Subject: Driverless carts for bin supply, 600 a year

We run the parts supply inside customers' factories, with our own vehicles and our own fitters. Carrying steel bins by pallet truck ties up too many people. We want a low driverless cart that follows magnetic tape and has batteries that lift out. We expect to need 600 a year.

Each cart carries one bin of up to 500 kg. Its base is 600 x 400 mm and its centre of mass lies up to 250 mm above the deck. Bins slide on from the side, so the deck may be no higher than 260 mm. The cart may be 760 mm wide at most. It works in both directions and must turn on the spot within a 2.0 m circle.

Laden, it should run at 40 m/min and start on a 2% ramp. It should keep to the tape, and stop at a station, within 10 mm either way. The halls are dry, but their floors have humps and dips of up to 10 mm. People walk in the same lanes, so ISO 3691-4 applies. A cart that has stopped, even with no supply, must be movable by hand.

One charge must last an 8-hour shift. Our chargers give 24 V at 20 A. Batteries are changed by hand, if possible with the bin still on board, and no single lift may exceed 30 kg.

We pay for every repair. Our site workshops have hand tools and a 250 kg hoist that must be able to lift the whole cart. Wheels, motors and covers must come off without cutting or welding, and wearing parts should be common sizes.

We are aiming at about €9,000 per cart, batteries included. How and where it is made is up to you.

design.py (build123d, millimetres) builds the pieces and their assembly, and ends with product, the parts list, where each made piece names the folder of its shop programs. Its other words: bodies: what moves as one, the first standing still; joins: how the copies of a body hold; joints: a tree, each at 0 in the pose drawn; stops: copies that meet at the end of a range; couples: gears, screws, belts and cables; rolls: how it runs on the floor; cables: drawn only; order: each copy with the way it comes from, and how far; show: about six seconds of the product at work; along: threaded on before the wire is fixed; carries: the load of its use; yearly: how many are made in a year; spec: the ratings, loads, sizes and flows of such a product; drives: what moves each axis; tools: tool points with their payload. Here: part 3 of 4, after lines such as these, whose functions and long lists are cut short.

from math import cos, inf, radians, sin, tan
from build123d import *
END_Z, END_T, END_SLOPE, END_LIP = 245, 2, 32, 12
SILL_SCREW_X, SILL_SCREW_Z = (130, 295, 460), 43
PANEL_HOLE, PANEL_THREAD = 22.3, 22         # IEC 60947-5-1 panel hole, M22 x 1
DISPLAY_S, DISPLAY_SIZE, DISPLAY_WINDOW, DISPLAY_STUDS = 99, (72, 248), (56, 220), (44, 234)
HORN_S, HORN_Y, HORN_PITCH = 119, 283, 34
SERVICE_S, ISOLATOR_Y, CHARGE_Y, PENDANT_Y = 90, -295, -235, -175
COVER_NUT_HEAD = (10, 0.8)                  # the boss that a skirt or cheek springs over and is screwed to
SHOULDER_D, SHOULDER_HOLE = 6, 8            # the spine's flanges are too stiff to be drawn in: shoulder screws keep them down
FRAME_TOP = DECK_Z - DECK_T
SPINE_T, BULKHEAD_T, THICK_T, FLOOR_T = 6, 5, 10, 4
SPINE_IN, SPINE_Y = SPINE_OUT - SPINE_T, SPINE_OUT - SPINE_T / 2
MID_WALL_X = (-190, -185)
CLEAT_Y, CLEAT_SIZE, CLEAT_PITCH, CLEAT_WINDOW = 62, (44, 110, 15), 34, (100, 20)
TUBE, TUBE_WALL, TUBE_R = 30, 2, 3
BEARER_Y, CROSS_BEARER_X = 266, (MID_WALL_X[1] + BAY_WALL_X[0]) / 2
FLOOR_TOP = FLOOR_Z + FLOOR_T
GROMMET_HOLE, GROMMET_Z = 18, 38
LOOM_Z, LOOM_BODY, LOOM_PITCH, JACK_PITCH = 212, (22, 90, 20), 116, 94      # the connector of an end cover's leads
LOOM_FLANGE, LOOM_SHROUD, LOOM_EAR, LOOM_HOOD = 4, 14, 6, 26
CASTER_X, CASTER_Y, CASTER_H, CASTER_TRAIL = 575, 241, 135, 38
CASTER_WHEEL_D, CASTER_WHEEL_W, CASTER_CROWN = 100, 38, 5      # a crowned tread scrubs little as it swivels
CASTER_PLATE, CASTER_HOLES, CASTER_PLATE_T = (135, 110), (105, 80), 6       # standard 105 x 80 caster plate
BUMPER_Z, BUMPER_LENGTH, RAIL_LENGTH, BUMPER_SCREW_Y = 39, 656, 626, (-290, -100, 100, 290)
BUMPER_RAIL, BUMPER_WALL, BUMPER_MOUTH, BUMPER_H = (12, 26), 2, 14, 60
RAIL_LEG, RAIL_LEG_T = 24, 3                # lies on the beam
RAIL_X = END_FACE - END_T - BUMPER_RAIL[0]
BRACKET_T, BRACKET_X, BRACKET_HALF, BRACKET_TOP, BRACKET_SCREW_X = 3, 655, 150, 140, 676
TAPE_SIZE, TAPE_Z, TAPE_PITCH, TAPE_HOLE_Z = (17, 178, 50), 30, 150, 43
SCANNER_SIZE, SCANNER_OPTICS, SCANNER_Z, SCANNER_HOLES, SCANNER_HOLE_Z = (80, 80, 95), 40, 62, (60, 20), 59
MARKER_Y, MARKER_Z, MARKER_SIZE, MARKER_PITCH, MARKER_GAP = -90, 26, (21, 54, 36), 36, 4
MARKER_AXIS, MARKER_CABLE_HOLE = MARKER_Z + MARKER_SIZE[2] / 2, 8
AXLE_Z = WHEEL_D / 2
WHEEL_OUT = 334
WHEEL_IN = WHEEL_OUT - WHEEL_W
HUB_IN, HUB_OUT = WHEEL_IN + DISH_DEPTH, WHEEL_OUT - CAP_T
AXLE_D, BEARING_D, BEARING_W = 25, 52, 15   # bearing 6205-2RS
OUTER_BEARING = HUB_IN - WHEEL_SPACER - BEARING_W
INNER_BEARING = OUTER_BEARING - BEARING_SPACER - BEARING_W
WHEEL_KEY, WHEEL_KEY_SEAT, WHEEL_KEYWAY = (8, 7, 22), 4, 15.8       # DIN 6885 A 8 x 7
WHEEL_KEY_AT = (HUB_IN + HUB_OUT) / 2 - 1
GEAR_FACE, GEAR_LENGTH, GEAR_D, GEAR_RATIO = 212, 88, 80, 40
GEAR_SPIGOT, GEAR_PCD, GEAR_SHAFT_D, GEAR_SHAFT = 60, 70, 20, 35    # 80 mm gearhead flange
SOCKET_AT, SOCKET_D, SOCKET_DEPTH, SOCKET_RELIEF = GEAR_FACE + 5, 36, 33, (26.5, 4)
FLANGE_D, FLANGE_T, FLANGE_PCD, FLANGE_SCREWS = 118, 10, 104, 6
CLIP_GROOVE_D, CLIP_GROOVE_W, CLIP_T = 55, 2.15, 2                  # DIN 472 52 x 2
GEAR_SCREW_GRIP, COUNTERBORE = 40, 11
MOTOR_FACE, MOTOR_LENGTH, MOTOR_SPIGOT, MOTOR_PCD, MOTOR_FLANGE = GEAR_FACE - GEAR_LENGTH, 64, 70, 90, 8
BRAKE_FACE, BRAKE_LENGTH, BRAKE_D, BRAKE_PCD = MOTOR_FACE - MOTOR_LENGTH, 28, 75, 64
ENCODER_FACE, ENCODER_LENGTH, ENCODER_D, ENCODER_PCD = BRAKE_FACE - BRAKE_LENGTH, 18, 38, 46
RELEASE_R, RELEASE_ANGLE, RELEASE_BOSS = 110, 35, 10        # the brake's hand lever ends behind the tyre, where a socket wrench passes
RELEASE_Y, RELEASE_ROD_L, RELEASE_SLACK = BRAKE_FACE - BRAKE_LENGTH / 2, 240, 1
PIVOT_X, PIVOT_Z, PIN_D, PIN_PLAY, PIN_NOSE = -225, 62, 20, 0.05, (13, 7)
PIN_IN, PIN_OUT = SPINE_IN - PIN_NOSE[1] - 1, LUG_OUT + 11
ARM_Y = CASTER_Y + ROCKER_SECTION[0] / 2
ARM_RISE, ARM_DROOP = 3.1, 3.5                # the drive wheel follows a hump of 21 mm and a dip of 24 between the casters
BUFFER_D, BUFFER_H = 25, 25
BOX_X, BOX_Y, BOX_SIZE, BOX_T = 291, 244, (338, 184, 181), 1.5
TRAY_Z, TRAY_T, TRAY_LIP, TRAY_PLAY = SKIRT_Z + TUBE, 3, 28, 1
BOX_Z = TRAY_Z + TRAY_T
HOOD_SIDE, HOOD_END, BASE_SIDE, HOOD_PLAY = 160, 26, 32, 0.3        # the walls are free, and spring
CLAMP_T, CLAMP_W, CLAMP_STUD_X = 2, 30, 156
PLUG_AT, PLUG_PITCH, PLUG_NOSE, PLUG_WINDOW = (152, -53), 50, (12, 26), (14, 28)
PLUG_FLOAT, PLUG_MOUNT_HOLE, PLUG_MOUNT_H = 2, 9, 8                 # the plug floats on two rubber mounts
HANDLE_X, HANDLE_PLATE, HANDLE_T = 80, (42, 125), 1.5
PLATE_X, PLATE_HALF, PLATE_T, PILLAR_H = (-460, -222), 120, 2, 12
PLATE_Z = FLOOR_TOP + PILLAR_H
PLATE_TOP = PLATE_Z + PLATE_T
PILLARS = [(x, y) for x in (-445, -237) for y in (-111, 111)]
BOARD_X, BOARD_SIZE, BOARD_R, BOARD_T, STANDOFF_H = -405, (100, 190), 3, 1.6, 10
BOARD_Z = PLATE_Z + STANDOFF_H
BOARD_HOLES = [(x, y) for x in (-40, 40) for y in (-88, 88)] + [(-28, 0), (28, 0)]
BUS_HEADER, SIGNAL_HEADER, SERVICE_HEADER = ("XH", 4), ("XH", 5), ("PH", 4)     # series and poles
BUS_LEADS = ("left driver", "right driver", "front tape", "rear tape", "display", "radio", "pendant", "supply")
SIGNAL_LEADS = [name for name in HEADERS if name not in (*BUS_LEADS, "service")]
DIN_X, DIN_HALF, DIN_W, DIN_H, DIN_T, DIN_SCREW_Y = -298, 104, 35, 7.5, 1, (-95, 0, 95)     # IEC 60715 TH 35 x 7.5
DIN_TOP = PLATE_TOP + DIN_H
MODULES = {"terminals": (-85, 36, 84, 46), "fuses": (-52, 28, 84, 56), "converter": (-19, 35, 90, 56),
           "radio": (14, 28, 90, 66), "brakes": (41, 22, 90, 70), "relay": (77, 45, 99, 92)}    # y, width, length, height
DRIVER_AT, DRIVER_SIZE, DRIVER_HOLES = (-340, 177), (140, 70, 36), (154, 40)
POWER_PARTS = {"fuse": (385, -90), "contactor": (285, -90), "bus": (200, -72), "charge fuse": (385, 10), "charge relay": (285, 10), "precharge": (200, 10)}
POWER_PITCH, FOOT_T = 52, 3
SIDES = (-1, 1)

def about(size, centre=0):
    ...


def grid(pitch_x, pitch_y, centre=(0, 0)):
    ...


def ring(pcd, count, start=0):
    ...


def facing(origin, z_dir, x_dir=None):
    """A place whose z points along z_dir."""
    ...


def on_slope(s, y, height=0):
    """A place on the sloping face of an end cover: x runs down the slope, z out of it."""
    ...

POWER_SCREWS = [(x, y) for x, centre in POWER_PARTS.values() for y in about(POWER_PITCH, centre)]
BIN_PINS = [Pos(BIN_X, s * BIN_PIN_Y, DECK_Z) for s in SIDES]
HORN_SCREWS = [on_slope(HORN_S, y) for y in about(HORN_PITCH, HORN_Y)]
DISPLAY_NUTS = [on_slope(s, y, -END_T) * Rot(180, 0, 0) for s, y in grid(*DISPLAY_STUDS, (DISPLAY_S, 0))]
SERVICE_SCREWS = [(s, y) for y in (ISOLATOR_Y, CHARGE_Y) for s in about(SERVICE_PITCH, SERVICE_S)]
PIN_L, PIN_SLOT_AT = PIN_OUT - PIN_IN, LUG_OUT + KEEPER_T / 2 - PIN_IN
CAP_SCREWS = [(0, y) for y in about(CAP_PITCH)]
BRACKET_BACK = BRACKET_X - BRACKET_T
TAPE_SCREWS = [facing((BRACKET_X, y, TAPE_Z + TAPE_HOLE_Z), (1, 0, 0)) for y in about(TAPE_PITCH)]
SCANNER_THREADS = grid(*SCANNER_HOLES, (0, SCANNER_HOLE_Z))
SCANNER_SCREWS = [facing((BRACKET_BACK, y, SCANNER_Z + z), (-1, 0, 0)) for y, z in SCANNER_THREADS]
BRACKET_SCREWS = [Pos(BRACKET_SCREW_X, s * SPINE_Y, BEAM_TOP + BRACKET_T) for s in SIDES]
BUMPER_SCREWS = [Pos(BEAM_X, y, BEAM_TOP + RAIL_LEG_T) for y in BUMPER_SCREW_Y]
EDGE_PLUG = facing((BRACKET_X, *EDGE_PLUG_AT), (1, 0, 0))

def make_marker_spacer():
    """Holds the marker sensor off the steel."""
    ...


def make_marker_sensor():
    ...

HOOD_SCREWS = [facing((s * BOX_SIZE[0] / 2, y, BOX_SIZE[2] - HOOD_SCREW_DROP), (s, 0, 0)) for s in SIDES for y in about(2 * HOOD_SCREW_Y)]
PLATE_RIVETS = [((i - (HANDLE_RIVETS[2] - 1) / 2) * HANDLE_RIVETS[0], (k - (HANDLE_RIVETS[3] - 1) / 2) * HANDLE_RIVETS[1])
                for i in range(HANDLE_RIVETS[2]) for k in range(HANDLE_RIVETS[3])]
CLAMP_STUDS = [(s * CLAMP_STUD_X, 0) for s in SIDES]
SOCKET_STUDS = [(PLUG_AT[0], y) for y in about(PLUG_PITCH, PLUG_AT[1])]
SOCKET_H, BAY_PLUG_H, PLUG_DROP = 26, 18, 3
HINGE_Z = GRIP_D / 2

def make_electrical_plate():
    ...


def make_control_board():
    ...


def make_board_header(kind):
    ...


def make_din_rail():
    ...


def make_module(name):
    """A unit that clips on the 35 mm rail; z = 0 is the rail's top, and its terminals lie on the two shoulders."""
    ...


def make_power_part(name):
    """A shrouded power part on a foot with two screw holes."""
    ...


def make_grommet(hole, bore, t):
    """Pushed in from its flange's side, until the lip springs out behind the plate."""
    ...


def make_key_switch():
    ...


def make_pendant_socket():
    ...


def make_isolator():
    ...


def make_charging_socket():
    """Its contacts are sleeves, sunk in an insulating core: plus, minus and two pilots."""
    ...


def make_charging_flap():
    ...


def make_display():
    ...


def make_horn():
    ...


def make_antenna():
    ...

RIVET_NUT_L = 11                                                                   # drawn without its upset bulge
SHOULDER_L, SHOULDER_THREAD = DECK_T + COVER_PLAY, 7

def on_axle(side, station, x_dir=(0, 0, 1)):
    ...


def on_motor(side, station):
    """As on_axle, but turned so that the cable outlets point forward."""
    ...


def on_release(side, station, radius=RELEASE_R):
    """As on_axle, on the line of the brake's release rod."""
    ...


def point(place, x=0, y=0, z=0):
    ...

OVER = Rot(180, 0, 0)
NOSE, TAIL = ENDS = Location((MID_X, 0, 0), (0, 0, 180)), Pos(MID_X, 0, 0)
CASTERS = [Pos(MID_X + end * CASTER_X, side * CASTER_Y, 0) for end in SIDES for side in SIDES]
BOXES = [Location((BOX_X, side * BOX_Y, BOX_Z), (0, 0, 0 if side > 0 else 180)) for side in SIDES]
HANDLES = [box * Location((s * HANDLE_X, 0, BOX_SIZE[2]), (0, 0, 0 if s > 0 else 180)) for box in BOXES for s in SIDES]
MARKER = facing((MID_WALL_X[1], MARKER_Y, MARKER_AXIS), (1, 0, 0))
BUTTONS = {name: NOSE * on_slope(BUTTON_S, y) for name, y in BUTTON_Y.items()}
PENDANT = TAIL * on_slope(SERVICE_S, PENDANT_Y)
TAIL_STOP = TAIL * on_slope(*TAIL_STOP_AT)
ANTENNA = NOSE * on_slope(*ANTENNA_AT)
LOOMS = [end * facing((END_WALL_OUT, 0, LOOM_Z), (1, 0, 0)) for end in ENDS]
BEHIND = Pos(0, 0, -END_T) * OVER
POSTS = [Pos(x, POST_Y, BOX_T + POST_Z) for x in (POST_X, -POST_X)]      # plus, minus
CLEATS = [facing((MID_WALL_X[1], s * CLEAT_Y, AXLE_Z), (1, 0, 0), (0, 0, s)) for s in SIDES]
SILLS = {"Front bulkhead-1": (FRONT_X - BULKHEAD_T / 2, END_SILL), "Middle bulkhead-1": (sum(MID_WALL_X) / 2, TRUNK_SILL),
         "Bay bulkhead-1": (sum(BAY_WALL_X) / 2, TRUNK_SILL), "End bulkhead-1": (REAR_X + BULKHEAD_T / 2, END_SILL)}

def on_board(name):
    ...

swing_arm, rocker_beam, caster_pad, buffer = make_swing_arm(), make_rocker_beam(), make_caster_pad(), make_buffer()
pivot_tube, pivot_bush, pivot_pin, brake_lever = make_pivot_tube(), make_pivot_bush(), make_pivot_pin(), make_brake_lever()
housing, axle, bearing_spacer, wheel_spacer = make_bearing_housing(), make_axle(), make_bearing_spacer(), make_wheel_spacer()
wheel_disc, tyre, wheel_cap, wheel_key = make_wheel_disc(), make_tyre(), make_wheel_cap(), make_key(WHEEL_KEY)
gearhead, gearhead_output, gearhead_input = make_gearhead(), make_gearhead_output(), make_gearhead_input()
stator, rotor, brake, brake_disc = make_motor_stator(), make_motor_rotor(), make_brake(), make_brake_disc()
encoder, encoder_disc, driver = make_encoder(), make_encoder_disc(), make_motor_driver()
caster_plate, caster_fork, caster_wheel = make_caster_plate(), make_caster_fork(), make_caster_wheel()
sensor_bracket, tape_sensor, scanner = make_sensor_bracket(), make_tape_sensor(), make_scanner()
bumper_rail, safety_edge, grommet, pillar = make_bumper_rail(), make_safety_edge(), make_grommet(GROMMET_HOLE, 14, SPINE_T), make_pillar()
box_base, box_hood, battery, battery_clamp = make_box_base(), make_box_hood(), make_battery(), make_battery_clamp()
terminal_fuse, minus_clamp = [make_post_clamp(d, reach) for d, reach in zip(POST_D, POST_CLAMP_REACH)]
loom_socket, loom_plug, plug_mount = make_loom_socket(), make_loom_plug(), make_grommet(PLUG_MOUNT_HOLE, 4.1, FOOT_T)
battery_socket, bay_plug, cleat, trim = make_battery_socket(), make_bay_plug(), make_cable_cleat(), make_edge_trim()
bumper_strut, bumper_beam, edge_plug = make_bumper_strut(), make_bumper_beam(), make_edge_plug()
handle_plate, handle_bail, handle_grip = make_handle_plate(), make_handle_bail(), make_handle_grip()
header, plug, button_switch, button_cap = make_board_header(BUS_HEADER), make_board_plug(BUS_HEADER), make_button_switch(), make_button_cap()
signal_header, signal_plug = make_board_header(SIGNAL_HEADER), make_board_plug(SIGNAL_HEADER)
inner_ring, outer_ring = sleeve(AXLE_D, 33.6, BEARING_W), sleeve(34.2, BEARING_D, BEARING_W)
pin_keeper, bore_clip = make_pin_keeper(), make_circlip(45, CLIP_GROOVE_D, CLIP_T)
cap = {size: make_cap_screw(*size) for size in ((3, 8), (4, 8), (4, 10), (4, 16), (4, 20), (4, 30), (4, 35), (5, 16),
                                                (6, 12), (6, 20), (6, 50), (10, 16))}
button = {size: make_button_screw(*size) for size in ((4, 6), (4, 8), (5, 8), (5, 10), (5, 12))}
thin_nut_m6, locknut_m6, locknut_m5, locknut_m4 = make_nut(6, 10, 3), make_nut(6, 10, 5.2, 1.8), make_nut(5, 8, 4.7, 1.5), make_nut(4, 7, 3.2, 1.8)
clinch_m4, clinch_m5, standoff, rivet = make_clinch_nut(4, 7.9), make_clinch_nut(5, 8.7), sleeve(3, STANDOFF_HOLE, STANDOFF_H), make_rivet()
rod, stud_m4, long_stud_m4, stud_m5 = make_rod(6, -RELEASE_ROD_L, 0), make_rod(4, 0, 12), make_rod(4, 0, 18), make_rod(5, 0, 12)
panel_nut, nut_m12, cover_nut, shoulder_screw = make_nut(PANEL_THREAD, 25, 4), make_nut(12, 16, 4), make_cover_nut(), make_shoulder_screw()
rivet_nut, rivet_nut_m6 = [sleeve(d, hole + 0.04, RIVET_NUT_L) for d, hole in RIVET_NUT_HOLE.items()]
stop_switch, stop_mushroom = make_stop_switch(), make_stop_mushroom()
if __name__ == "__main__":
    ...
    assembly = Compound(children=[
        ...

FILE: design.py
        *[Pos(0, s * BEARER_Y, FRAME_TOP - TUBE) * buffer for s in SIDES],  # Buffer

        *[on_axle(s, GEAR_FACE) * housing for s in SIDES],  # Bearing housing
        *[on_axle(s, ARM_Y + THICK_T + FLANGE_T) * Pos(x, y) * cap[6, 20] for s in SIDES for x, y in ring(FLANGE_PCD, FLANGE_SCREWS)],  # Flange screw
        *[on_axle(s, SOCKET_AT) * axle for s in SIDES],  # Axle
        *[on_axle(s, y) * inner_ring for s in SIDES for y in (INNER_BEARING, OUTER_BEARING)],  # Bearing inner ring
        *[on_axle(s, y) * outer_ring for s in SIDES for y in (INNER_BEARING, OUTER_BEARING)],  # Bearing outer ring
        *[on_axle(s, INNER_BEARING + BEARING_W) * bearing_spacer for s in SIDES],  # Bearing spacer
        *[on_axle(s, INNER_BEARING - CLIP_T) * bore_clip for s in SIDES],  # Bearing circlip
        *[on_axle(s, OUTER_BEARING + BEARING_W) * wheel_spacer for s in SIDES],  # Wheel spacer
        *[facing((0, s * WHEEL_KEY_AT, AXLE_Z + AXLE_D / 2 - WHEEL_KEY_SEAT), (0, 0, 1), (0, 1, 0)) * wheel_key for s in SIDES],  # Wheel key
        *[on_axle(s, WHEEL_IN) * wheel_disc for s in SIDES],  # Wheel disc
        *[on_axle(s, WHEEL_IN) * tyre for s in SIDES],  # Tyre
        *[on_axle(s, HUB_OUT) * wheel_cap for s in SIDES],  # Wheel cap
        *[on_axle(s, WHEEL_OUT) * Pos(x, y) * button[5, 12] for s in SIDES for x, y in CAP_SCREWS],  # Wheel screw
        *[on_axle(s, GEAR_FACE) * gearhead for s in SIDES],  # Gearhead
        *[on_axle(s, GEAR_FACE) * gearhead_output for s in SIDES],  # Gearhead output
        *[on_motor(s, GEAR_FACE) * gearhead_input for s in SIDES],  # Gearhead input
        *[on_axle(s, GEAR_FACE + GEAR_SCREW_GRIP) * Pos(x, y) * cap[6, 50] for s in SIDES for x, y in ring(GEAR_PCD, 4, 45)],  # Gearhead screw
        *[on_motor(s, MOTOR_FACE) * stator for s in SIDES],  # Motor stator
        *[on_motor(s, MOTOR_FACE) * rotor for s in SIDES],  # Motor rotor
        *[on_motor(s, MOTOR_FACE - MOTOR_FLANGE) * Pos(x, y) * OVER * cap[5, 16] for s in SIDES for x, y in ring(MOTOR_PCD, 4, 45)],  # Motor screw
        *[on_motor(s, BRAKE_FACE) * brake for s in SIDES],  # Brake
        *[on_motor(s, BRAKE_FACE) * brake_disc for s in SIDES],  # Brake disc
        *[on_release(s, RELEASE_Y, 0) * brake_lever for s in SIDES],  # Brake lever
        *[on_release(s, RELEASE_Y - RELEASE_BOSS + RELEASE_ROD_L) * rod for s in SIDES],  # Release rod
        *[on_release(s, RELEASE_Y - RELEASE_BOSS / 2) * OVER * thin_nut_m6 for s in SIDES],  # Rod nut
        *[on_release(s, ARM_Y + THICK_T + RELEASE_SLACK) * locknut_m6 for s in SIDES],  # Release nut
        *[on_motor(s, ENCODER_FACE) * Pos(x, y) * OVER * cap[4, 35] for s in SIDES for x, y in ring(BRAKE_PCD, 3, 60)],  # Brake screw
        *[on_motor(s, ENCODER_FACE) * encoder for s in SIDES],  # Encoder
        *[on_motor(s, ENCODER_FACE) * encoder_disc for s in SIDES],  # Encoder disc
        *[on_motor(s, ENCODER_FACE - 2) * Pos(0, y) * OVER * cap[3, 8] for s in SIDES for y in about(ENCODER_PCD)],  # Encoder screw

        *[place * caster_plate for place in CASTERS],  # Caster plate
        *[place * caster_fork for place in CASTERS],  # Caster fork
        *[place * Location((CASTER_TRAIL, 0, CASTER_WHEEL_D / 2), (90, 0, 0)) * caster_wheel for place in CASTERS],  # Caster wheel
        *[place * Pos(x, y, CASTER_H - CASTER_PLATE_T) * OVER * cap[10, 16] for place in CASTERS for x, y in grid(*CASTER_HOLES)],  # Caster screw

        *[end * sensor_bracket for end in ENDS],  # Sensor bracket
        *[end * place * Pos(0, 0, -BRACKET_T) * OVER * rivet_nut for end in ENDS for place in BRACKET_SCREWS],  # Strut rivet nut
        *[end * place * button[5, 12] for end in ENDS for place in BRACKET_SCREWS],  # Bracket screw
        *[end * Location((BRACKET_BACK, 0, TAPE_Z), (0, 0, 180)) * tape_sensor for end in ENDS],  # Tape sensor
        *[end * place * cap[4, 10] for end in ENDS for place in TAPE_SCREWS],  # Tape sensor screw
        *[end * Pos(BRACKET_X, 0, SCANNER_Z) * scanner for end in ENDS],  # Scanner
        *[end * place * button[5, 10] for end in ENDS for place in SCANNER_SCREWS],  # Scanner screw
        *[end * EDGE_PLUG * edge_plug for end in ENDS],  # Edge plug
        *[end * EDGE_PLUG * Pos(0, 0, -BRACKET_T) * OVER * nut_m12 for end in ENDS],  # Edge plug nut
        MARKER * make_marker_spacer(),  # Marker spacer-1
        MARKER * Pos(0, 0, MARKER_GAP) * make_marker_sensor(),  # Marker sensor-1
        *[MARKER * Pos(0, y, MARKER_GAP + MARKER_SIZE[0]) * cap[4, 30] for y in about(MARKER_PITCH)],  # Marker screw
        facing((sum(MID_WALL_X) / 2, 0, MARKER_AXIS), (-1, 0, 0)) * make_grommet(MARKER_CABLE_HOLE, 4.2, BULKHEAD_T),  # Marker grommet-1
        *[end * Pos(RAIL_X, 0, BUMPER_Z) * bumper_rail for end in ENDS],  # Bumper rail
        *[end * Pos(RAIL_X, 0, BUMPER_Z) * safety_edge for end in ENDS],  # Safety edge
        *[end * place * Pos(0, 0, -RAIL_LEG_T) * OVER * rivet_nut for end in ENDS for place in BUMPER_SCREWS],  # Beam rivet nut
        *[end * place * button[5, 12] for end in ENDS for place in BUMPER_SCREWS],  # Bumper screw

        *[place * stop_switch for place in (BUTTONS["stop"], TAIL_STOP)],  # Stop switch
        *[place * stop_mushroom for place in (BUTTONS["stop"], TAIL_STOP)],  # Stop mushroom
        BUTTONS["key"] * make_key_switch(),  # Key switch-1
        BUTTONS["halt"] * button_switch,  # Halt switch-1
        BUTTONS["halt"] * button_cap,  # Halt button-1
        BUTTONS["start"] * button_switch,  # Start switch-1
        BUTTONS["start"] * button_cap,  # Start button-1
        BUTTONS["reset"] * button_switch,  # Reset switch-1
        BUTTONS["reset"] * button_cap,  # Reset button-1
        BUTTONS["release"] * button_switch,  # Release switch-1
        BUTTONS["release"] * button_cap,  # Release button-1
        *[place * BEHIND * panel_nut for place in (*BUTTONS.values(), PENDANT, TAIL_STOP)],  # Panel nut
        ANTENNA * make_antenna(),  # Antenna-1
        ANTENNA * BEHIND * nut_m12,  # Antenna nut-1
        TAIL * on_slope(DISPLAY_S, 0) * make_display(),  # Display-1
        *[TAIL * place * locknut_m4 for place in DISPLAY_NUTS],  # Display nut
        TAIL * on_slope(HORN_S, HORN_Y, -END_T) * make_horn(),  # Horn-1
        *[TAIL * place * button[4, 8] for place in HORN_SCREWS],  # Horn screw
        TAIL * on_slope(SERVICE_S, ISOLATOR_Y) * make_isolator(),  # Isolator-1
        TAIL * on_slope(SERVICE_S, CHARGE_Y) * make_charging_socket(),  # Charging socket-1
        TAIL * on_slope(SERVICE_S, CHARGE_Y) * make_charging_flap(),  # Charging flap-1
        *[TAIL * on_slope(s, y) * BEHIND * clinch_m4 for s, y in SERVICE_SCREWS],  # Service nut
        *[TAIL * on_slope(s, y, FOOT_T) * button[4, 8] for s, y in SERVICE_SCREWS],  # Service screw
        PENDANT * make_pendant_socket(),  # Pendant socket-1
        *[place * loom_socket for place in LOOMS],  # Loom socket
        *[place * Pos(0, y, LOOM_FLANGE) * cap[4, 10] for place in LOOMS for y in about(LOOM_PITCH)],  # Loom screw
        *[place * loom_plug for place in LOOMS],  # Loom plug
        *[place * Pos(0, y, LOOM_SHROUD + LOOM_EAR) * cap[4, 16] for place in LOOMS for y in about(JACK_PITCH)],  # Jack screw

        *[Pos(x, y, FLOOR_TOP) * pillar for x, y in PILLARS],  # Pillar
        Pos(0, 0, PLATE_Z) * make_electrical_plate(),  # Electrical plate-1
        *[Pos(x, y, PLATE_TOP) * cap[4, 8] for x, y in PILLARS],  # Pillar screw
        *[Pos(BOARD_X + x, y, PLATE_Z) * standoff for x, y in BOARD_HOLES],  # Board standoff
        Pos(BOARD_X, 0, BOARD_Z) * make_control_board(),  # Control board-1
        *[Pos(BOARD_X + x, y, BOARD_Z + BOARD_T) * cap[3, 8] for x, y in BOARD_HOLES],  # Board screw
        *[on_board(name) * header for name in BUS_LEADS],  # Board header
        *[on_board(name) * plug for name in BUS_LEADS],  # Board plug
        *[on_board(name) * signal_header for name in SIGNAL_LEADS],  # Signal header
        *[on_board(name) * signal_plug for name in SIGNAL_LEADS],  # Signal plug
        on_board("service") * make_board_header(SERVICE_HEADER),  # Service header-1
        Pos(DIN_X, 0, PLATE_TOP) * make_din_rail(),  # Mounting rail-1
        *[Pos(DIN_X, y, PLATE_Z) * OVER * clinch_m4 for y in DIN_SCREW_Y],  # Rail nut
        *[Pos(DIN_X, y, PLATE_TOP + DIN_T) * button[4, 6] for y in DIN_SCREW_Y],  # Rail screw
        Pos(DIN_X, MODULES["terminals"][0], DIN_TOP) * make_module("terminals"),  # Power terminals-1
        Pos(DIN_X, MODULES["fuses"][0], DIN_TOP) * make_module("fuses"),  # Fuse block-1
        Pos(DIN_X, MODULES["converter"][0], DIN_TOP) * make_module("converter"),  # Converter-1
        Pos(DIN_X, MODULES["radio"][0], DIN_TOP) * make_module("radio"),  # Radio-1
        Pos(DIN_X, MODULES["brakes"][0], DIN_TOP) * make_module("brakes"),  # Brake relay-1
        Pos(DIN_X, MODULES["relay"][0], DIN_TOP) * make_module("relay"),  # Safety relay-1
        *[Pos(DRIVER_AT[0], s * DRIVER_AT[1], FLOOR_TOP) * driver for s in SIDES],  # Motor driver
        *[Pos(x, s * y, FLOOR_TOP + FOOT_T) * cap[4, 8] for s in SIDES for x, y in grid(*DRIVER_HOLES, DRIVER_AT)],  # Driver screw
        Pos(*POWER_PARTS["fuse"], FLOOR_TOP) * make_power_part("fuse"),  # Main fuse-1
        Pos(*POWER_PARTS["contactor"], FLOOR_TOP) * make_power_part("contactor"),  # Contactor-1
        Pos(*POWER_PARTS["bus"], FLOOR_TOP) * make_power_part("bus"),  # Negative bus-1
        Pos(*POWER_PARTS["charge fuse"], FLOOR_TOP) * make_power_part("charge fuse"),  # Charge fuse-1
        Pos(*POWER_PARTS["charge relay"], FLOOR_TOP) * make_power_part("charge relay"),  # Charge relay-1
        Pos(*POWER_PARTS["precharge"], FLOOR_TOP) * make_power_part("precharge"),  # Precharge relay-1
        *[Pos(x, y, FLOOR_TOP + FOOT_T) * cap[4, 8] for x, y in POWER_SCREWS],  # Power screw
        *[facing((BOX_X + s * PLUG_AT[0], s * SPINE_Y, GROMMET_Z), (0, s, 0)) * grommet for s in SIDES],  # Grommet
        *[Pos(x, 0, z) * trim for x, z in SILLS.values()],  # Edge trim
        *[place * cleat for place in CLEATS],  # Cable cleat
        *[place * Pos(x, 0, CLEAT_SIZE[2]) * cap[4, 20] for place in CLEATS for x in about(CLEAT_PITCH)],  # Cleat screw
        *[box * Pos(*PLUG_AT, -TRAY_T - PLUG_DROP) * bay_plug for box in BOXES],  # Bay plug
        *[box * Pos(x, y, -TRAY_T - PLUG_DROP - FOOT_T / 2) * plug_mount for box in BOXES for x, y in SOCKET_STUDS],  # Plug mount
        *[box * Pos(x, y) * OVER * long_stud_m4 for box in BOXES for x, y in SOCKET_STUDS],  # Plug stud

        *[box * Pos(x, y, -TRAY_T - PLUG_MOUNT_H) * OVER * locknut_m4 for box in BOXES for x, y in SOCKET_STUDS],  # Plug nut

        *[box * box_base for box in BOXES],  # Box base
        *[box * box_hood for box in BOXES],  # Box hood
        *[box * place * Pos(0, 0, -2 * BOX_T - HOOD_PLAY) * OVER * clinch_m5 for box in BOXES for place in HOOD_SCREWS],  # Hood nut
        *[box * place * button[5, 8] for box in BOXES for place in HOOD_SCREWS],  # Hood screw
        *[box * Pos(0, 0, BOX_T) * battery for box in BOXES],  # Battery
        *[box * Location((0, 0, BOX_T), (0, 0, turn)) * battery_clamp for box in BOXES for turn in (180, 0)],  # Battery clamp
        *[box * Pos(x, y) * stud_m5 for box in BOXES for x, y in CLAMP_STUDS],  # Clamp stud
        *[box * Pos(x, y, BOX_T + CLAMP_T) * locknut_m5 for box in BOXES for x, y in CLAMP_STUDS],  # Clamp nut
        *[box * Pos(*PLUG_AT, BOX_T) * battery_socket for box in BOXES],  # Battery socket
        *[box * Pos(x, y) * stud_m4 for box in BOXES for x, y in SOCKET_STUDS],  # Socket stud
        *[box * Pos(x, y, BOX_T + FOOT_T) * locknut_m4 for box in BOXES for x, y in SOCKET_STUDS],  # Socket nut
        *[box * POSTS[0] * terminal_fuse for box in BOXES],  # Terminal fuse
        *[box * POSTS[1] * minus_clamp for box in BOXES],  # Minus clamp
        *[place * handle_plate for place in HANDLES],  # Handle plate
        *[place * handle_bail for place in HANDLES],  # Handle bail
        *[place * handle_grip for place in HANDLES],  # Handle grip
        *[place * Pos(x, y, HANDLE_T) * rivet for place in HANDLES for x, y in PLATE_RIVETS],  # Handle rivet
    ])


# ================================================================ Pieces
GREY = "#57595b paint"
STEEL, SHEET = "structural steel S355", "steel DC01"


def made(material, finish, *names):
    return {name: {"folder": name.lower().replace(" ", "_"), "material": material, "finish": finish} for name in names}


def standard(size, *names, **more):
    return {name: {"bought": size, **more} for name in names}


def unit(name, finish, grams, *threads, **more):
    return {"bought": name, "finish": finish, "grams": grams, **({"threads": list(threads)} if threads else {}), **more}


def thread(d, start, end, male=False, pitch=None):
    return {"male": male, "d": d, "pitch": pitch or {3: 0.5, 4: 0.7, 5: 0.8, 6: 1, 10: 1.5}[d], "from": list(start), "to": list(end)}


def tapped(d, places, z0, z1):
    return [thread(d, (x, y, z0), (x, y, z1)) for x, y in places]


GEARHEAD = f"planetary gearbox 80 mm, two stages, {GEAR_RATIO}:1, 110 N m, sealed"
MOTOR = "brushless motor 24 V 250 W, 3000 rpm, 0.8 N m, 13 A, with Hall sensors and rear shaft"
BRAKE = "spring-applied brake 24 V 11 W, 2 N m, with hand release lever and release switch"
BEARING = "ball bearing 6205-2RS, 25 x 52 x 15, sealed both sides"
CHARGER = "charging socket 24 V 25 A, keyed, touch-proof sleeves, two pilot contacts, spring flap"
LOOM = "for mixed inserts: 4 poles 70 A, 32 poles 5 A, one coaxial; keyed"
ENCODER = "incremental encoder 5 V, 1000 lines, differential"
CASTER = "swivel castor 100 x 38, crowned polyurethane on sealed bearings, 300 kg, plate 135 x 110"
HANDLE = "folding chest handle 125 mm, stainless, with rubber grip"
STOP = "emergency stop switch 22 mm, 40 mm head, two normally closed contacts, 24 V 6 A"
M22, M12 = thread(PANEL_THREAD, (0, 0, 0), (0, 0, -16), True, 1), thread(12, (0, 0, 0), (0, 0, -14), True, 1)

PIECES = {
    **made(STEEL, GREY, "Spine plate", "Front bulkhead", "End bulkhead", "Middle bulkhead", "Bay bulkhead", "Caster deck", "Deck bearer", "Cross bearer",
           "Left rail", "Right rail", "Left sill", "Right sill", "Front floor", "Side floor", "Spine floor", "Cable tray", "Cover tab", "Pivot lug",
           "Bumper strut", "Bumper beam", "Battery tray", "Main cover", "Bin rail", "Pin socket"),
    **made(SHEET, GREY, "Nose cover", "Tail cover", "End cheek", "Rating cheek", "Bay skirt", "Box base", "Box hood"),
    **made(STEEL, "black paint", "Swing arm", "Pivot tube", "Rocker beam", "Caster pad"),
    **made(SHEET, "zinc steel", "Battery clamp"),
    **made(STEEL, "zinc steel", "Pin keeper"),
    **made("aluminium 5052-H32", "aluminium", "Sensor bracket", "Marker spacer"),
    **made("aluminium 5052-H32", "#35373d paint", "Rating plate"),
    **made("aluminium 6061-T6", "aluminium", "Wheel disc", "Bearing housing"),
    **made("aluminium 6063-T6", "aluminium", "Bumper rail"),
    **made("steel C45", "zinc steel", "Bin pin"),
    **made("steel C45", "blackened steel", "Axle"),
    **made("alloy steel 42CrMo4", "blackened steel", "Pivot pin"),
    **made("free-cutting steel 11SMnPb30", "blackened steel", "Bearing spacer", "Wheel spacer", "Wheel cap"),
    **made("free-cutting steel 11SMnPb30", "zinc steel", "Guide pin"),
    **made("rubber NR", "black rubber", "Tyre"),
    **made("galvanised steel DX51D", "zinc steel", "Electrical plate"),
    **made("FR4", "green plastic", "Control board"),

    "Gearhead": unit(GEARHEAD, "aluminium", 1700, *tapped(6, ring(GEAR_PCD, 4, 45), 0, -13), *tapped(5, ring(MOTOR_PCD, 4, 45), -GEAR_LENGTH, 12 - GEAR_LENGTH)),
    "Gearhead output": unit(GEARHEAD, "steel", 750),
    "Gearhead input": unit(GEARHEAD, "steel", 200),
    "Motor stator": unit(MOTOR, "black paint", 1350, *tapped(4, ring(BRAKE_PCD, 3, 60), -MOTOR_LENGTH, 10 - MOTOR_LENGTH)),
    "Motor rotor": unit(MOTOR, "steel", 450),
    "Brake": unit(BRAKE, "zinc steel", 550, *tapped(3, [(0, y) for y in about(ENCODER_PCD)], -BRAKE_LENGTH, 8 - BRAKE_LENGTH)),
    "Brake disc": unit(BRAKE, "steel", 60),
    "Brake lever": unit(BRAKE, "zinc steel", 90, *tapped(6, [(RELEASE_R, 0)], *about(RELEASE_BOSS))),
    "Bearing inner ring": unit(BEARING, "steel", 45),
    "Bearing outer ring": unit(BEARING, "steel", 85),
    "Pivot bush": unit("flanged composite bush 20 x 23 x 21.5, flange 30 x 1.5, steel with PTFE lining", "steel", 20),
    "Encoder": unit(ENCODER, "black plastic", 50),
    "Encoder disc": unit(ENCODER, "aluminium", 8),
    "Motor driver": unit("brushless servo driver 24 V, 15 A, 30 A peak, CAN, with encoder input and safe torque off", "black paint", 550),
    "Caster plate": unit(CASTER, "zinc steel", 950),
    "Caster fork": unit(CASTER, "zinc steel", 600),
    "Caster wheel": unit(CASTER, "#8a2b20 plastic", 850),
    "Buffer": unit(f"rubber buffer {BUFFER_D} x {BUFFER_H} with M6 stud", "black rubber", 28, thread(6, (0, 0, 0), (0, 0, 8), True)),
    "Tape sensor": unit("magnetic tape sensor 24 V 50 mA, 16 channels, CAN, IP65", "black paint", 260,
                        *[thread(4, (0, y, TAPE_HOLE_Z), (10, y, TAPE_HOLE_Z)) for y in about(TAPE_PITCH)]),
    "Marker sensor": unit("magnetic marker sensor 24 V 20 mA", "black plastic", 60),
    "Scanner": unit("safety laser scanner 24 V 6 W, PL d, 180 degrees, two OSSD outputs, warning field, 60 ms", "black plastic", 800,
                    *[thread(5, (0, y, z), (9, y, z)) for y, z in SCANNER_THREADS]),
    "Safety edge": unit(f"rubber safety edge 30 x {BUMPER_H} x {BUMPER_LENGTH} with contact strip, 24 V", "black rubber", 600, material="rubber EPDM"),
    "Edge plug": unit("M12 panel socket with its plug, 4 poles, keyed, 24 V 4 A", "black plastic", 25, M12),
    "Stop switch": unit(STOP, "yellow plastic", 45, M22),
    "Stop mushroom": unit(STOP, "red plastic", 12),
    "Key switch": unit("key switch 22 mm, manual or automatic, two contacts, 24 V 2 A", "steel", 50, M22),
    **{f"{name} {part}": unit(f"push button switch 22 mm, {colour}, {contacts}24 V 2 A", finish, grams, *threads)
       for name, colour, contacts in (("Halt", "red", ""), ("Start", "green", ""), ("Reset", "yellow", ""),
                                      ("Release", "blue", "linked make and break contacts, "))
       for part, finish, grams, threads in (("switch", "black plastic", 30, [M22]), ("button", f"{colour} plastic", 3, []))},
    "Pendant socket": unit("pendant socket 22 mm, 4 poles, keyed, 24 V 2 A", "black plastic", 30, M22),
    "Panel nut": unit("panel nut M22 x 1", "zinc steel", 6, thread(PANEL_THREAD, (0, 0, 0), (0, 0, 4), pitch=1)),
    "Spine screw": unit(f"low-head shoulder screw {SHOULDER_D} x {SHOULDER_L}, M5 x {SHOULDER_THREAD}", "zinc steel", 4,
                        thread(5, (0, 0, -SHOULDER_L), (0, 0, -SHOULDER_L - SHOULDER_THREAD), True)),
    **dict.fromkeys(("Rail rivet nut", "Tab rivet nut"),
                    unit("blind rivet nut M5, knurled, flat head, grip 0.5 to 3", "zinc steel", 2, *tapped(5, [(0, 0)], COVER_NUT_HEAD[1], -RIVET_NUT_L))),
    **dict.fromkeys(("Sill rivet nut", "Beam rivet nut", "Strut rivet nut"),
                    unit("blind rivet nut M5, knurled, flush", "zinc steel", 2, *tapped(5, [(0, 0)], 0, RIVET_NUT_L))),
    "Buffer rivet nut": unit("blind rivet nut M6, knurled, flush", "zinc steel", 3, *tapped(6, [(0, 0)], 0, RIVET_NUT_L)),
    "Antenna": unit("puck antenna 2.4 GHz with M12 stud", "black plastic", 45, M12),
    **dict.fromkeys(("Antenna nut", "Edge plug nut"), unit("panel nut M12 x 1", "zinc steel", 4, thread(12, (0, 0, 0), (0, 0, 4), pitch=1))),
    "Display": unit("bar display 24 V 4 W, RS-485, panel mounted", "black plastic", 380, *[thread(4, (x, y, 0), (x, y, -10), True) for x, y in grid(*DISPLAY_STUDS)]),
    "Horn": unit("buzzer 24 V 40 mA", "black plastic", 20, *tapped(4, [(0, y) for y in about(HORN_PITCH)], 0, -6)),
    "Isolator": unit("battery isolator switch 48 V 100 A", "red plastic", 110),
    "Charging socket": unit(CHARGER, "black plastic", 70),
    "Charging flap": unit(CHARGER, "black plastic", 8),
    "Loom socket": unit(f"panel socket {LOOM}", "grey plastic", 110, *tapped(4, [(0, y) for y in about(JACK_PITCH)], LOOM_SHROUD, LOOM_SHROUD - 12)),
    "Loom plug": unit(f"cable plug {LOOM}", "grey plastic", 100),
    "Power terminals": unit("terminal block for 35 mm rail, two poles, 57 A", "grey plastic", 110),
    "Fuse block": unit("fuse block for 35 mm rail, 24 V, with fuses of 7.5 A and 2 A", "grey plastic", 70),
    "Converter": unit("isolated DC converter for 35 mm rail, 18 to 36 V in, 24 V 4 A out", "black plastic", 220),
    "Radio": unit("wireless LAN module for 35 mm rail, 24 V 2 W, RS-485", "blue plastic", 130),
    "Safety relay": unit("configurable safety relay for 35 mm rail, 24 V 4 W, PL d, 20 inputs for contacts, edges and OSSDs, four outputs 2 A, feedback loop, manual reset",
                         "yellow plastic", 320),
    "Brake relay": unit("force-guided relay for 35 mm rail, 24 V, two contacts 6 A in series, feedback contact, varistors", "yellow plastic", 130),
    "Mounting rail": unit("DIN rail 35 x 7.5, 208 long", "zinc steel", 75),
    "Main fuse": unit("bolt-down fuse 32 V 40 A in its holder", "black plastic", 80),
    "Contactor": unit("DC contactor 24 V 80 A, coil 7 W with suppressor, mirror contact", "black plastic", 230),
    "Precharge relay": unit("precharge relay 24 V 10 A with resistor 10 ohm 50 W", "black plastic", 110),
    "Charge relay": unit("DC relay 24 V 40 A, coil 2 W with suppressor, auxiliary contact", "black plastic", 90),
    "Charge fuse": unit("bolt-down fuse 32 V 25 A in its holder", "black plastic", 80),
    "Negative bus": unit("shrouded busbar 100 A", "black plastic", 90),
    "Board header": unit("JST XH header, 4 poles, 3 A", "white plastic", 1),
    "Board plug": unit("JST XH plug, 4 poles, 3 A", "white plastic", 1),
    "Signal header": unit("JST XH header, 5 poles, 3 A", "white plastic", 1),
    "Signal plug": unit("JST XH plug, 5 poles, 3 A", "white plastic", 1),
    "Service header": unit("JST PH header, 4 poles, 2 A", "white plastic", 1),
    "Pillar": unit("hexagon pillar M4 x 12, male and female", "brass", 4, thread(4, (0, 0, 0), (0, 0, -5), True), thread(4, (0, 0, PILLAR_H), (0, 0, PILLAR_H - 8))),
    "Grommet": unit("rubber grommet 14 x 18 x 6", "black rubber", 2, material="rubber EPDM"),
    "Marker grommet": unit("rubber grommet 4 x 8 x 5", "black rubber", 1, material="rubber EPDM"),
    "Edge trim": unit("self-adhesive edge trim for 5 mm plate", "black plastic", 6, material="PVC"),
    "Cable cleat": unit("split cable entry frame 110 x 44, with four strain-relief inserts", "black plastic", 60, material="PA6"),
    "Battery": unit("sealed lead-acid battery 12 V 70 Ah, EN 50342-2 LB3, 278 x 175 x 175, taper posts", "black plastic", 20000),
    "Terminal fuse": unit("battery post clamp, plus, with 50 A fuse and insulating cover", "red plastic", 90),
    "Minus clamp": unit("battery post clamp, minus, with insulating cover", "black plastic", 60),
    "Battery socket": unit("blind-mating battery socket, two poles, keyed, 50 A", "grey plastic", 35),
    "Bay plug": unit("blind-mating battery plug, two poles, keyed, 50 A", "grey plastic", 45),
    "Plug mount": unit("rubber mounting grommet 9 x 3 with flanged steel sleeve for M4", "black rubber", 3, material="rubber EPDM"),
    "Handle plate": unit(HANDLE, "stainless steel", 85),
    "Handle bail": unit(HANDLE, "chrome", 95),
    "Handle grip": unit(HANDLE, "#303234 plastic", 18),

    **standard("circlip DIN 472 52 x 2", "Bearing circlip", finish="blackened steel", material="spring steel", flexible=True),
    **standard("parallel key DIN 6885 A 8 x 7 x 22", "Wheel key", finish="steel", material="steel C45"),
    **standard(f"ROD M6x{RELEASE_ROD_L}", "Release rod"),
    **standard("ISO4035 M6", "Rod nut"),
    **standard("ISO7040 M6", "Release nut"),
    **standard("ISO7040 M5", "Clamp nut"),
    **standard("ISO10511 M4", "Socket nut", "Plug nut", "Display nut"),
    **standard("ISO4762 M3x8", "Encoder screw", "Board screw"),
    **standard("ISO4762 M4x8", "Driver screw", "Power screw", "Pillar screw"),
    **standard("ISO4762 M4x10", "Tape sensor screw", "Loom screw"),
    **standard("ISO4762 M4x16", "Jack screw"),
    **standard("ISO4762 M4x20", "Cleat screw"),
    **standard("ISO4762 M4x30", "Marker screw"),
    **standard("ISO4762 M4x35", "Brake screw"),
    **standard("ISO4762 M5x16", "Motor screw"),
    **standard("ISO4762 M6x12", "Guide screw", "Keeper screw"),
    **standard("ISO4762 M6x20", "Flange screw"),
    **standard("ISO4762 M6x50", "Gearhead screw"),
    **standard("ISO4762 M10x16", "Caster screw"),
    **standard("ISO7380 M4x6", "Rail screw"),
    **standard("ISO7380 M4x8", "Horn screw", "Service screw"),
    **standard("ISO7380 M5x8", "Hood screw", finish="zinc steel"),
    **standard("ISO7380 M5x10", "Skirt screw", "Scanner screw", finish="zinc steel"),
    **standard("ISO7380 M5x12", "Cover screw", "Cheek screw", "Wheel screw", "Bumper screw", "Bracket screw", finish="zinc steel"),
    **standard("CLINCH M4", "Rail nut", "Service nut"),
    **standard("CLINCH M5", "Hood nut"),
    **standard("STUD M4x12", "Socket stud"),
    **standard("STUD M4x18", "Plug stud"),
    **standard("STUD M5x12", "Clamp stud"),
    **standard(f"STANDOFF M3x{STANDOFF_H}", "Board standoff"),
    **standard("RIVET 3x3", "Handle rivet", "Plate rivet"),
}


# ================================================================ Bodies, joints and joins
def of(piece, group=0, size=1):
    """The names of a piece's copies in one group: of("Flange screw", 1, 6) are those of the right side."""
    return [f"{piece}-{group * size + k + 1}" for k in range(size)]


def each(group, *pieces):
    """The copies of several pieces in one group; a piece with more than one comes as (name, count)."""
    return [name for piece in pieces for name in (of(piece, group) if isinstance(piece, str) else of(piece[0], group, piece[1]))]


def joined(how, first, *others):
    return [[first, other, how] for other in others]


SIDE_NAMES = ("left", "right")
CASTER_NAMES = ("front left", "front right", "rear left", "rear right")
BAILS = [f"handle {k + 1}" for k in range(len(HANDLES))]
SWIVELS = [f"{name} swivel" for name in CASTER_NAMES]
RIVETS = len(PLATE_RIVETS)
END_WALLS = ("Front bulkhead-1", "End bulkhead-1")
RAIL_UNITS = ["Power terminals-1", "Fuse block-1", "Converter-1", "Radio-1", "Brake relay-1", "Safety relay-1"]
BOARD_HEADERS = each(0, ("Board header", len(BUS_LEADS)), ("Signal header", len(SIGNAL_LEADS)), "Service header")
BOARD_PLUGS = each(0, ("Board plug", len(BUS_LEADS)), ("Signal plug", len(SIGNAL_LEADS)))
BODIES, JOINTS, STOPS, COUPLES, DRIVES, JOINS = {"frame": ["Spine plate-1"]}, [], [], [], [], []
for k, (side, name) in enumerate(zip(SIDES, SIDE_NAMES)):
    n, arm, wheel, motor, box = k + 1, f"{name} arm", f"{name} wheel", f"{name} rotor", f"{name} battery"
    BODIES[arm] = each(k, "Swing arm", "Pivot tube", "Rocker beam", "Caster pad", ("Pivot bush", 2), "Caster plate", ("Caster screw", 4),
                       "Bearing housing", ("Flange screw", FLANGE_SCREWS), ("Bearing outer ring", 2), "Bearing circlip", "Gearhead", ("Gearhead screw", 4),
                       "Motor stator", ("Motor screw", 4), "Brake", ("Brake screw", 3), "Brake lever", "Release rod", "Rod nut", "Release nut",
                       "Encoder", ("Encoder screw", 2))
    BODIES[wheel] = each(k, "Wheel disc", "Tyre", "Axle", ("Bearing inner ring", 2), "Bearing spacer", "Wheel spacer", "Wheel key", "Wheel cap",
                         ("Wheel screw", 2), "Gearhead output")
    BODIES[motor] = each(k, "Motor rotor", "Gearhead input", "Brake disc", "Encoder disc")
    BODIES[box] = each(k, "Box base", "Box hood", ("Hood nut", 4), ("Hood screw", 4), "Battery", ("Battery clamp", 2), ("Clamp stud", 2), ("Clamp nut", 2),
                       "Battery socket", ("Socket stud", 2), ("Socket nut", 2), "Terminal fuse", "Minus clamp",
                       ("Handle plate", 2), ("Handle rivet", 2 * RIVETS))
    JOINTS += [
        {"name": arm, "type": "hinge", "on": "frame", "moves": arm, "at": [PIVOT_X, side * (PIN_IN + PIN_L / 2), PIVOT_Z], "axis": [0, -1, 0],
         "range": [-ARM_DROOP, ARM_RISE]},       # with its two wheels on a level floor it stands at 0
        {"name": wheel, "type": "hinge", "on": arm, "moves": wheel, "at": [0, side * OUTER_BEARING, AXLE_Z], "axis": [0, -1, 0]},
        {"name": motor, "type": "hinge", "on": arm, "moves": motor, "at": [0, side * MOTOR_FACE, AXLE_Z], "axis": [0, -1, 0]},
        {"name": box, "type": "slide", "on": "frame", "moves": box, "at": [BOX_X, side * BOX_Y, BOX_Z], "axis": [0, 0, 1], "range": [0, 200], "comes_out": True}]
    STOPS += [{"joint": arm, "at": -ARM_DROOP, "between": [f"Caster pad-{n}", "Front bulkhead-1"]},
              {"joint": arm, "at": ARM_RISE, "between": each(k, "Swing arm", "Buffer")},
              {"joint": box, "at": 0, "between": each(k, "Box base", "Battery tray")}]
    COUPLES.append({"follows": motor, "drive": wheel, "ratio": GEAR_RATIO, "between": each(k, "Gearhead input", "Gearhead output"), "unit": True})
    # 0.8 N m x 40 x 88% at 75 rpm, and twice that for a few seconds; 500 kg up 2% at 0.2 m/s2 asks 19 N m.
    # Laden and at a friction of 0.6, a tyre passes 85 N m; swinging all four casters from rest takes the peak for a moment.
    DRIVES.append({"joint": wheel, "by": each(k, "Motor stator", "Motor rotor"), "rated": 28, "peak": 56, "speed": 450, "brake": True})
    # Frame and arms have MIG fillets; the end covers' corners are TIG welded and ground.
    JOINS += [
        *joined("weld", f"Spine plate-{n}", *END_WALLS, "Middle bulkhead-1", "Bay bulkhead-1", f"Caster deck-{n}", "Cross bearer-1", "Front floor-1",
                "Spine floor-1", f"Side floor-{n}", f"Battery tray-{n}"),
        *joined("weld", f"Deck bearer-{n}", "Front bulkhead-1", "Middle bulkhead-1", "Bay bulkhead-1", f"Pivot lug-{n}"),
        *joined("weld", f"{name.title()} rail-1", "Front bulkhead-1", "Middle bulkhead-1"),
        *joined("weld", f"Side floor-{n}", "Front bulkhead-1"),
        *joined("weld", f"{name.title()} sill-1", "Bay bulkhead-1", "End bulkhead-1", f"Battery tray-{n}"),
        *joined("weld", END_WALLS[k], *of("Cover tab", k, 2), *of("Bumper strut", k, 2)),
        *joined("weld", f"Caster deck-{n}", "End bulkhead-1"),
        *joined("weld", f"Bumper beam-{n}", *of("Bumper strut", k, 2)),
        *joined("weld", f"Pivot lug-{n}", "Middle bulkhead-1"),
        *joined("weld", f"Swing arm-{n}", f"Pivot tube-{n}", f"Rocker beam-{n}"),
        *joined("weld", f"Rocker beam-{n}", f"Caster pad-{n}"),
        *joined("press", f"Pivot tube-{n}", *of("Pivot bush", k, 2)),
        *joined("press", f"Axle-{n}", *of("Bearing inner ring", k, 2)),
        *joined("overmould", f"Tyre-{n}", f"Wheel disc-{n}"),
        *joined("press", f"Box base-{n}", *each(k, ("Hood nut", 4), ("Clamp stud", 2), ("Socket stud", 2))),
        *joined("crimp", f"{name.title()} rail-1", f"Rail rivet nut-{n}"),
        *joined("crimp", f"{name.title()} sill-1", *of("Sill rivet nut", k, len(SILL_SCREW_X))),
        *joined("crimp", f"Bumper beam-{n}", *of("Beam rivet nut", k, 4)),
        *joined("crimp", f"Deck bearer-{n}", f"Buffer rivet nut-{n}"),
        *[[strut, nut, "crimp"] for strut, nut in zip(of("Bumper strut", k, 2), of("Strut rivet nut", k, 2))],
        *joined("clamp", f"Battery-{n}", *each(k, "Terminal fuse", "Minus clamp")),
        *joined("press", f"Battery tray-{n}", *of("Plug stud", k, 2)),
        *joined("press", f"Bumper rail-{n}", f"Safety edge-{n}")]      # slid in on the bench, and held by its rubber foot's friction
JOINS += [
    *joined("rests", "Main cover-1", *of("Spine plate", 0, 2), *of("Deck bearer", 0, 2), "Cross bearer-1", "Middle bulkhead-1", "Bay bulkhead-1"),
    *[join for k in range(4) for join in joined("crimp", f"Cover tab-{k + 1}", *of("Tab rivet nut", k, 2))],
    *joined("weld", "Cable tray-1", "Middle bulkhead-1", "Bay bulkhead-1"),
    *joined("weld", "Main cover-1", *of("Bin rail", 0, 2), *of("Pin socket", 0, 2)),
    *joined("weld", "Nose cover-1", *of("End cheek", 0, 2)),
    *joined("weld", "Tail cover-1", "End cheek-3", "Rating cheek-1"),
    *joined("press", "Tail cover-1", *of("Service nut", 0, 4)),
    *joined("press", "Electrical plate-1", *of("Board standoff", 0, len(BOARD_HOLES)), *of("Rail nut", 0, 3)),
    *[[f"Edge trim-{k + 1}", wall, "glue"] for k, wall in enumerate(SILLS)],
    *joined("solder", "Control board-1", *BOARD_HEADERS),
    *joined("snap", "Mounting rail-1", *RAIL_UNITS),
    # The plugs hold by their friction locks, and pull off by hand
    *[[plug, header, "press"] for plug, header in zip(BOARD_PLUGS, BOARD_HEADERS)]]
for k, (place, name) in enumerate(zip(CASTERS, CASTER_NAMES)):
    fork, wheel, carrier = f"{name} swivel", f"{name} caster", f"{SIDE_NAMES[k]} arm" if k < 2 else "frame"
    BODIES[fork], BODIES[wheel] = of("Caster fork", k), of("Caster wheel", k)
    JOINTS += [{"name": fork, "type": "hinge", "on": carrier, "moves": fork, "at": point(place, z=CASTER_H - 20), "axis": [0, 0, 1]},
               {"name": wheel, "type": "hinge", "on": fork, "moves": wheel, "at": point(place, CASTER_TRAIL, 0, CASTER_WHEEL_D / 2), "axis": [0, -1, 0]}]
for k, (place, name) in enumerate(zip(BIN_PINS, SIDE_NAMES)):
    pin = f"{name} bin pin"
    BODIES[pin] = of("Bin pin", k)
    JOINTS.append({"name": pin, "type": "slide", "on": "frame", "moves": pin, "at": point(place), "axis": [0, 0, 1], "range": [0, 40], "comes_out": True})
    STOPS.append({"joint": pin, "at": 0, "between": of("Bin pin", k) + ["Main cover-1"]})
for k, (place, handle) in enumerate(zip(HANDLES, BAILS)):
    BODIES[handle] = each(k, "Handle bail", "Handle grip")
    JOINTS.append({"name": handle, "type": "hinge", "on": f"{SIDE_NAMES[k // 2]} battery", "moves": handle, "at": point(place, z=HINGE_Z),
                   "axis": tuple(-place.y_axis.direction), "range": [0, 90], "holds_by": "hand"})
    STOPS += [{"joint": handle, "at": 0, "between": of("Handle grip", k) + of("Box hood", k // 2)},
              {"joint": handle, "at": 90, "between": each(k, "Handle bail", "Handle plate")}]


# ================================================================ Order of assembly
def put(names, way=None, travel=None):
    names = [names] if isinstance(names, str) else names
    return {"put": names, **({"from": list(way), "travel": travel} if way else {})}


def group(name, *steps):
    return {"group": name, "steps": list(steps)}


def way_of(place, sign=1):
    return tuple(sign * place.z_axis.direction)


ABOVE, BELOW = (0, 0, 1), (0, 0, -1)
OUTWARD = [(0, side, 0) for side in SIDES]
ENDWARD = [(end, 0, 0) for end in SIDES]


def drive_module(k):
    name, out, inward = SIDE_NAMES[k], OUTWARD[k], OUTWARD[1 - k]
    return [
        group(f"{name} arm", put(of("Swing arm", k)), put(of("Pivot tube", k), inward, 30), put(of("Rocker beam", k), inward, 10),
              put(of("Caster pad", k), ABOVE, 10)),
        group(f"{name} axle", put(of("Axle", k)),
              put(each(2 * k, "Bearing inner ring", "Bearing outer ring"), out, 80), put(of("Bearing spacer", k), out, 65),
              put(each(2 * k + 1, "Bearing inner ring", "Bearing outer ring"), out, 55)),
        group(f"{name} gearmotor", put(each(k, "Gearhead", "Gearhead output", "Gearhead input")),
              put(each(k, "Motor stator", "Motor rotor"), inward, 35), put(of("Motor screw", k, 4), inward, 20),
              put(each(k, "Brake", "Brake disc", "Brake lever"), inward, 45), put(of("Brake screw", k, 3), inward, 40),
              put(each(k, "Encoder", "Encoder disc"), inward, 20), put(of("Encoder screw", k, 2), inward, 12)),
        group(f"{name} wheel", put(of("Wheel disc", k)), put(of("Tyre", k), out, 55)),       # the tyre is moulded on, not slid on
        group(f"{name} drive", put(f"@{name} arm"), put(of("Pivot bush", 2 * k), inward, 25), put(of("Pivot bush", 2 * k + 1), out, 25),
              put(of("Bearing housing", k), out, 60), put(of("Flange screw", k, FLANGE_SCREWS), out, 25),
              put(f"@{name} axle", inward, 125), put(of("Bearing circlip", k), inward, 50),
              put(f"@{name} gearmotor", inward, 40), put(of("Gearhead screw", k, 4), out, 105),
              put(of("Wheel spacer", k), out, 40), put(of("Wheel key", k), ABOVE, 10), put(f"@{name} wheel", out, 55),
              put(of("Wheel cap", k), out, 10), put(of("Wheel screw", k, 2), out, 15),
              put(of("Release rod", k), out, RELEASE_ROD_L), put(of("Rod nut", k), inward, 10), put(of("Release nut", k), out, 15)),
        put(of("Buffer", k), BELOW, 12), put(f"@{name} drive", BELOW, 190), put(of("Pivot pin", k), out, 185),
        put(of("Pin keeper", k), ABOVE, 10), put(of("Keeper screw", k, 2), out, 15)]


def sensor_set(k):
    """Bumper and sensors are built on the bench, and screwed to the frame from above."""
    outer, inner = ENDWARD[k], ENDWARD[1 - k]
    return [group(f"bumper {k + 1}", put(of("Bumper rail", k)), put(of("Safety edge", k), OUTWARD[k], BUMPER_LENGTH + 10)),
            put(f"@bumper {k + 1}", ABOVE, 20), put(of("Bumper screw", k, 4), ABOVE, 15),
            group(f"sensors {k + 1}", put(of("Sensor bracket", k)), put(of("Tape sensor", k), inner, 20), put(of("Tape sensor screw", k, 2), outer, 15),
                  put(each(k, "Scanner", "Edge plug"), outer, 45), put(each(k, ("Scanner screw", 4), "Edge plug nut"), inner, 15)),
            put(f"@sensors {k + 1}", ABOVE, 40), put(of("Bracket screw", k, 2), ABOVE, 15)]


def closing(k, name):
    """An equipped end cover is held over its place and plugged in, then lowered and screwed on."""
    outer, inner = OUTWARD[1 - k], OUTWARD[k]
    return [put(of("Loom plug", k), ENDWARD[k], 20), put(of("Jack screw", k, 2), ENDWARD[k], 20),
            put(f"@{name}", ABOVE, 230), put(of("Cheek screw", 2 * k, 2), outer, 15), put(of("Cheek screw", 2 * k + 1, 2), inner, 15)]


def battery_box(k):
    name, ends = SIDE_NAMES[k], ENDWARD[::-1] if k == 0 else ENDWARD
    return [group(f"{name} hood", put(of("Box hood", k)), put(each(2 * k, "Handle plate", "Handle bail", "Handle grip"), ABOVE, 20),
                  put(each(2 * k + 1, "Handle plate", "Handle bail", "Handle grip"), ABOVE, 20), put(of("Handle rivet", k, 2 * RIVETS), ABOVE, 10)),
            group(f"{name} box", put(of("Box base", k)), put(each(k, ("Clamp stud", 2), ("Socket stud", 2)), BELOW, 15),
                  put(of("Hood nut", 2 * k, 2), ends[1], 10), put(of("Hood nut", 2 * k + 1, 2), ends[0], 10),
                  put(of("Battery socket", k), ABOVE, 20), put(of("Socket nut", k, 2), ABOVE, 15), put(of("Battery", k), ABOVE, 180),
                  put(of("Battery clamp", k, 2), ABOVE, 180), put(of("Clamp nut", k, 2), ABOVE, 15),
                  put(each(k, "Terminal fuse", "Minus clamp"), ABOVE, 25), put(f"@{name} hood", ABOVE, 165),
                  put(of("Hood screw", 2 * k, 2), ends[0], 12), put(of("Hood screw", 2 * k + 1, 2), ends[1], 12)),
            put(f"@{name} box", ABOVE, 200)]


NOSE_OUT, NOSE_IN = way_of(BUTTONS["stop"]), way_of(BUTTONS["stop"], -1)
TAIL_OUT, TAIL_IN = way_of(PENDANT), way_of(PENDANT, -1)
ORDER = [
    put("Bay bulkhead-1"), put(of("Spine plate", 0, 2), BELOW, 230), put(["Middle bulkhead-1", *END_WALLS], ABOVE, 230),
    put(of("Caster deck", 0, 2), ENDWARD[1], 130), *[put(of("Cover tab", k, 2), ENDWARD[k], 20) for k in (0, 1)],
    *[put(of(piece, k, count), ENDWARD[k], 20) for k in (0, 1) for piece, count in (("Bumper strut", 2), ("Bumper beam", 1))],
    put(of("Pivot lug", 0, 2), ENDWARD[0], 10), put("Cable tray-1", ABOVE, 80), put([*of("Deck bearer", 0, 2), "Cross bearer-1"], ABOVE, 50),
    put(["Left rail-1", "Right rail-1", "Left sill-1", "Right sill-1"], BELOW, 35),
    *[step for k, name in enumerate(SIDE_NAMES)
      for step in (group(f"{name} tray", put(of("Battery tray", k)), put(of("Plug stud", k, 2), ABOVE, 15)), put(f"@{name} tray", ABOVE, 200))],
    put(["Front floor-1", "Spine floor-1", *of("Side floor", 0, 2)], BELOW, 10),
    *[put(each(k, "Rail rivet nut", ("Sill rivet nut", len(SILL_SCREW_X))) + of("Tab rivet nut", 1 - k, 2) + of("Tab rivet nut", 2 + k, 2), OUTWARD[k], 15)
      for k in (0, 1)],
    put(of("Beam rivet nut", 0, 8) + of("Strut rivet nut", 0, 4), ABOVE, 15), put(of("Buffer rivet nut", 0, 2), BELOW, 15),
    put(of("Guide pin", 0, 4), ABOVE, 10), put(of("Guide screw", 0, 4), BELOW, 15),
    *[{"put": of("Edge trim", k, 2), "path": [[0, 0, 10], [20 * SIDES[k], 0, 0], [0, 0, 100]]} for k in (0, 1)],
    put(of("Cable cleat", 0, 2), ENDWARD[1], 10), put(of("Cleat screw", 0, 4), ENDWARD[1], 25),
    *[put(of("Grommet", k), OUTWARD[1 - k], 12) for k in (0, 1)], put("Marker grommet-1", ENDWARD[1], 12),
    *[step for k, name in enumerate(SIDE_NAMES)
      for step in (group(f"{name} plug", put(of("Bay plug", k)), put(of("Plug mount", k, 2), BELOW, 12)), put(f"@{name} plug", BELOW, 55))],
    put(of("Plug nut", 0, 4), BELOW, 10),
    put("Marker spacer-1", ENDWARD[1], 10), put("Marker sensor-1", ENDWARD[1], 10), put(of("Marker screw", 0, 2), ENDWARD[1], 40),
    *drive_module(0), *drive_module(1),
    *[put(each(k, "Caster plate", "Caster fork", "Caster wheel"), BELOW, 120) for k in range(4)], put(of("Caster screw", 0, 16), BELOW, 20),
    *sensor_set(0), *sensor_set(1),
    put(["Main fuse-1", "Contactor-1", "Negative bus-1", "Charge fuse-1", "Charge relay-1", "Precharge relay-1"], ABOVE, 220),
    put(of("Power screw", 0, len(POWER_SCREWS)), ABOVE, 12), put(of("Motor driver", 0, 2), ABOVE, 220),
    put(of("Driver screw", 0, 8), ABOVE, 12), put(of("Pillar", 0, 4), ABOVE, 10),
    group("board", put("Control board-1"), put(BOARD_HEADERS, ABOVE, 10)),
    group("electrics", put("Electrical plate-1"), put(of("Board standoff", 0, len(BOARD_HOLES)) + of("Rail nut", 0, 3), BELOW, 15),
          put("Mounting rail-1", ABOVE, 10), put(of("Rail screw", 0, 3), ABOVE, 15), put("@board", ABOVE, 10), put(of("Board screw", 0, len(BOARD_HOLES)), ABOVE, 12),
          put(RAIL_UNITS, ABOVE, 15)),
    put("@electrics", ABOVE, 220), put(of("Pillar screw", 0, 4), ABOVE, 12), put(BOARD_PLUGS, ABOVE, 12),
    *[step for k in (0, 1) for step in (put(of("Loom socket", k), ENDWARD[k], 25), put(of("Loom screw", k, 2), ENDWARD[k], 15))],
    group("deck", put("Main cover-1"), put(of("Bin rail", 0, 2), ABOVE, 10), put(of("Pin socket", 0, 2), BELOW, 10)),
    put("@deck", ABOVE, 220), *[put(each(k, "Cover screw", ("Spine screw", 2)), OUTWARD[k], 15) for k in (0, 1)],
    put(of("Bin pin", 0, 2), ABOVE, 40),
    group("nose", put("Nose cover-1"), put("End cheek-1", OUTWARD[1], 10), put("End cheek-2", OUTWARD[0], 10),
          put(["Stop switch-1", "Stop mushroom-1"], NOSE_OUT, 45), put("Key switch-1", NOSE_OUT, 45),
          *[put([f"{name} switch-1", f"{name} button-1"], NOSE_OUT, 45) for name in ("Halt", "Start", "Reset", "Release")],
          put(of("Panel nut", 0, len(BUTTONS)), NOSE_IN, 42), put("Antenna-1", NOSE_OUT, 20), put("Antenna nut-1", NOSE_IN, 20)),
    *closing(0, "nose"),
    group("tail", put("Tail cover-1"), put("End cheek-3", OUTWARD[1], 10), put("Rating cheek-1", OUTWARD[0], 10),
          put(of("Service nut", 0, 4), TAIL_IN, 10), put("Rating plate-1", OUTWARD[0], 10), put(of("Plate rivet", 0, 4), OUTWARD[0], 10),
          put(["Stop switch-2", "Stop mushroom-2"], TAIL_OUT, 45),
          put(["Display-1", "Isolator-1", "Pendant socket-1"], TAIL_OUT, 40), put(["Charging socket-1", "Charging flap-1"], TAIL_OUT, 40),
          put(of("Service screw", 0, 4), TAIL_OUT, 12), put([*of("Display nut", 0, 4), "Panel nut-7"], TAIL_IN, 35),
          put("Panel nut-8", TAIL_IN, 42),
          put("Horn-1", TAIL_IN, 20), put(of("Horn screw", 0, 2), TAIL_OUT, 12)),
    *closing(1, "tail"),
    *[step for k in (0, 1) for step in (put(of("Bay skirt", k), OUTWARD[k], 10), put(of("Skirt screw", k, 3), OUTWARD[k], 15))],
    *battery_box(0), *battery_box(1)]
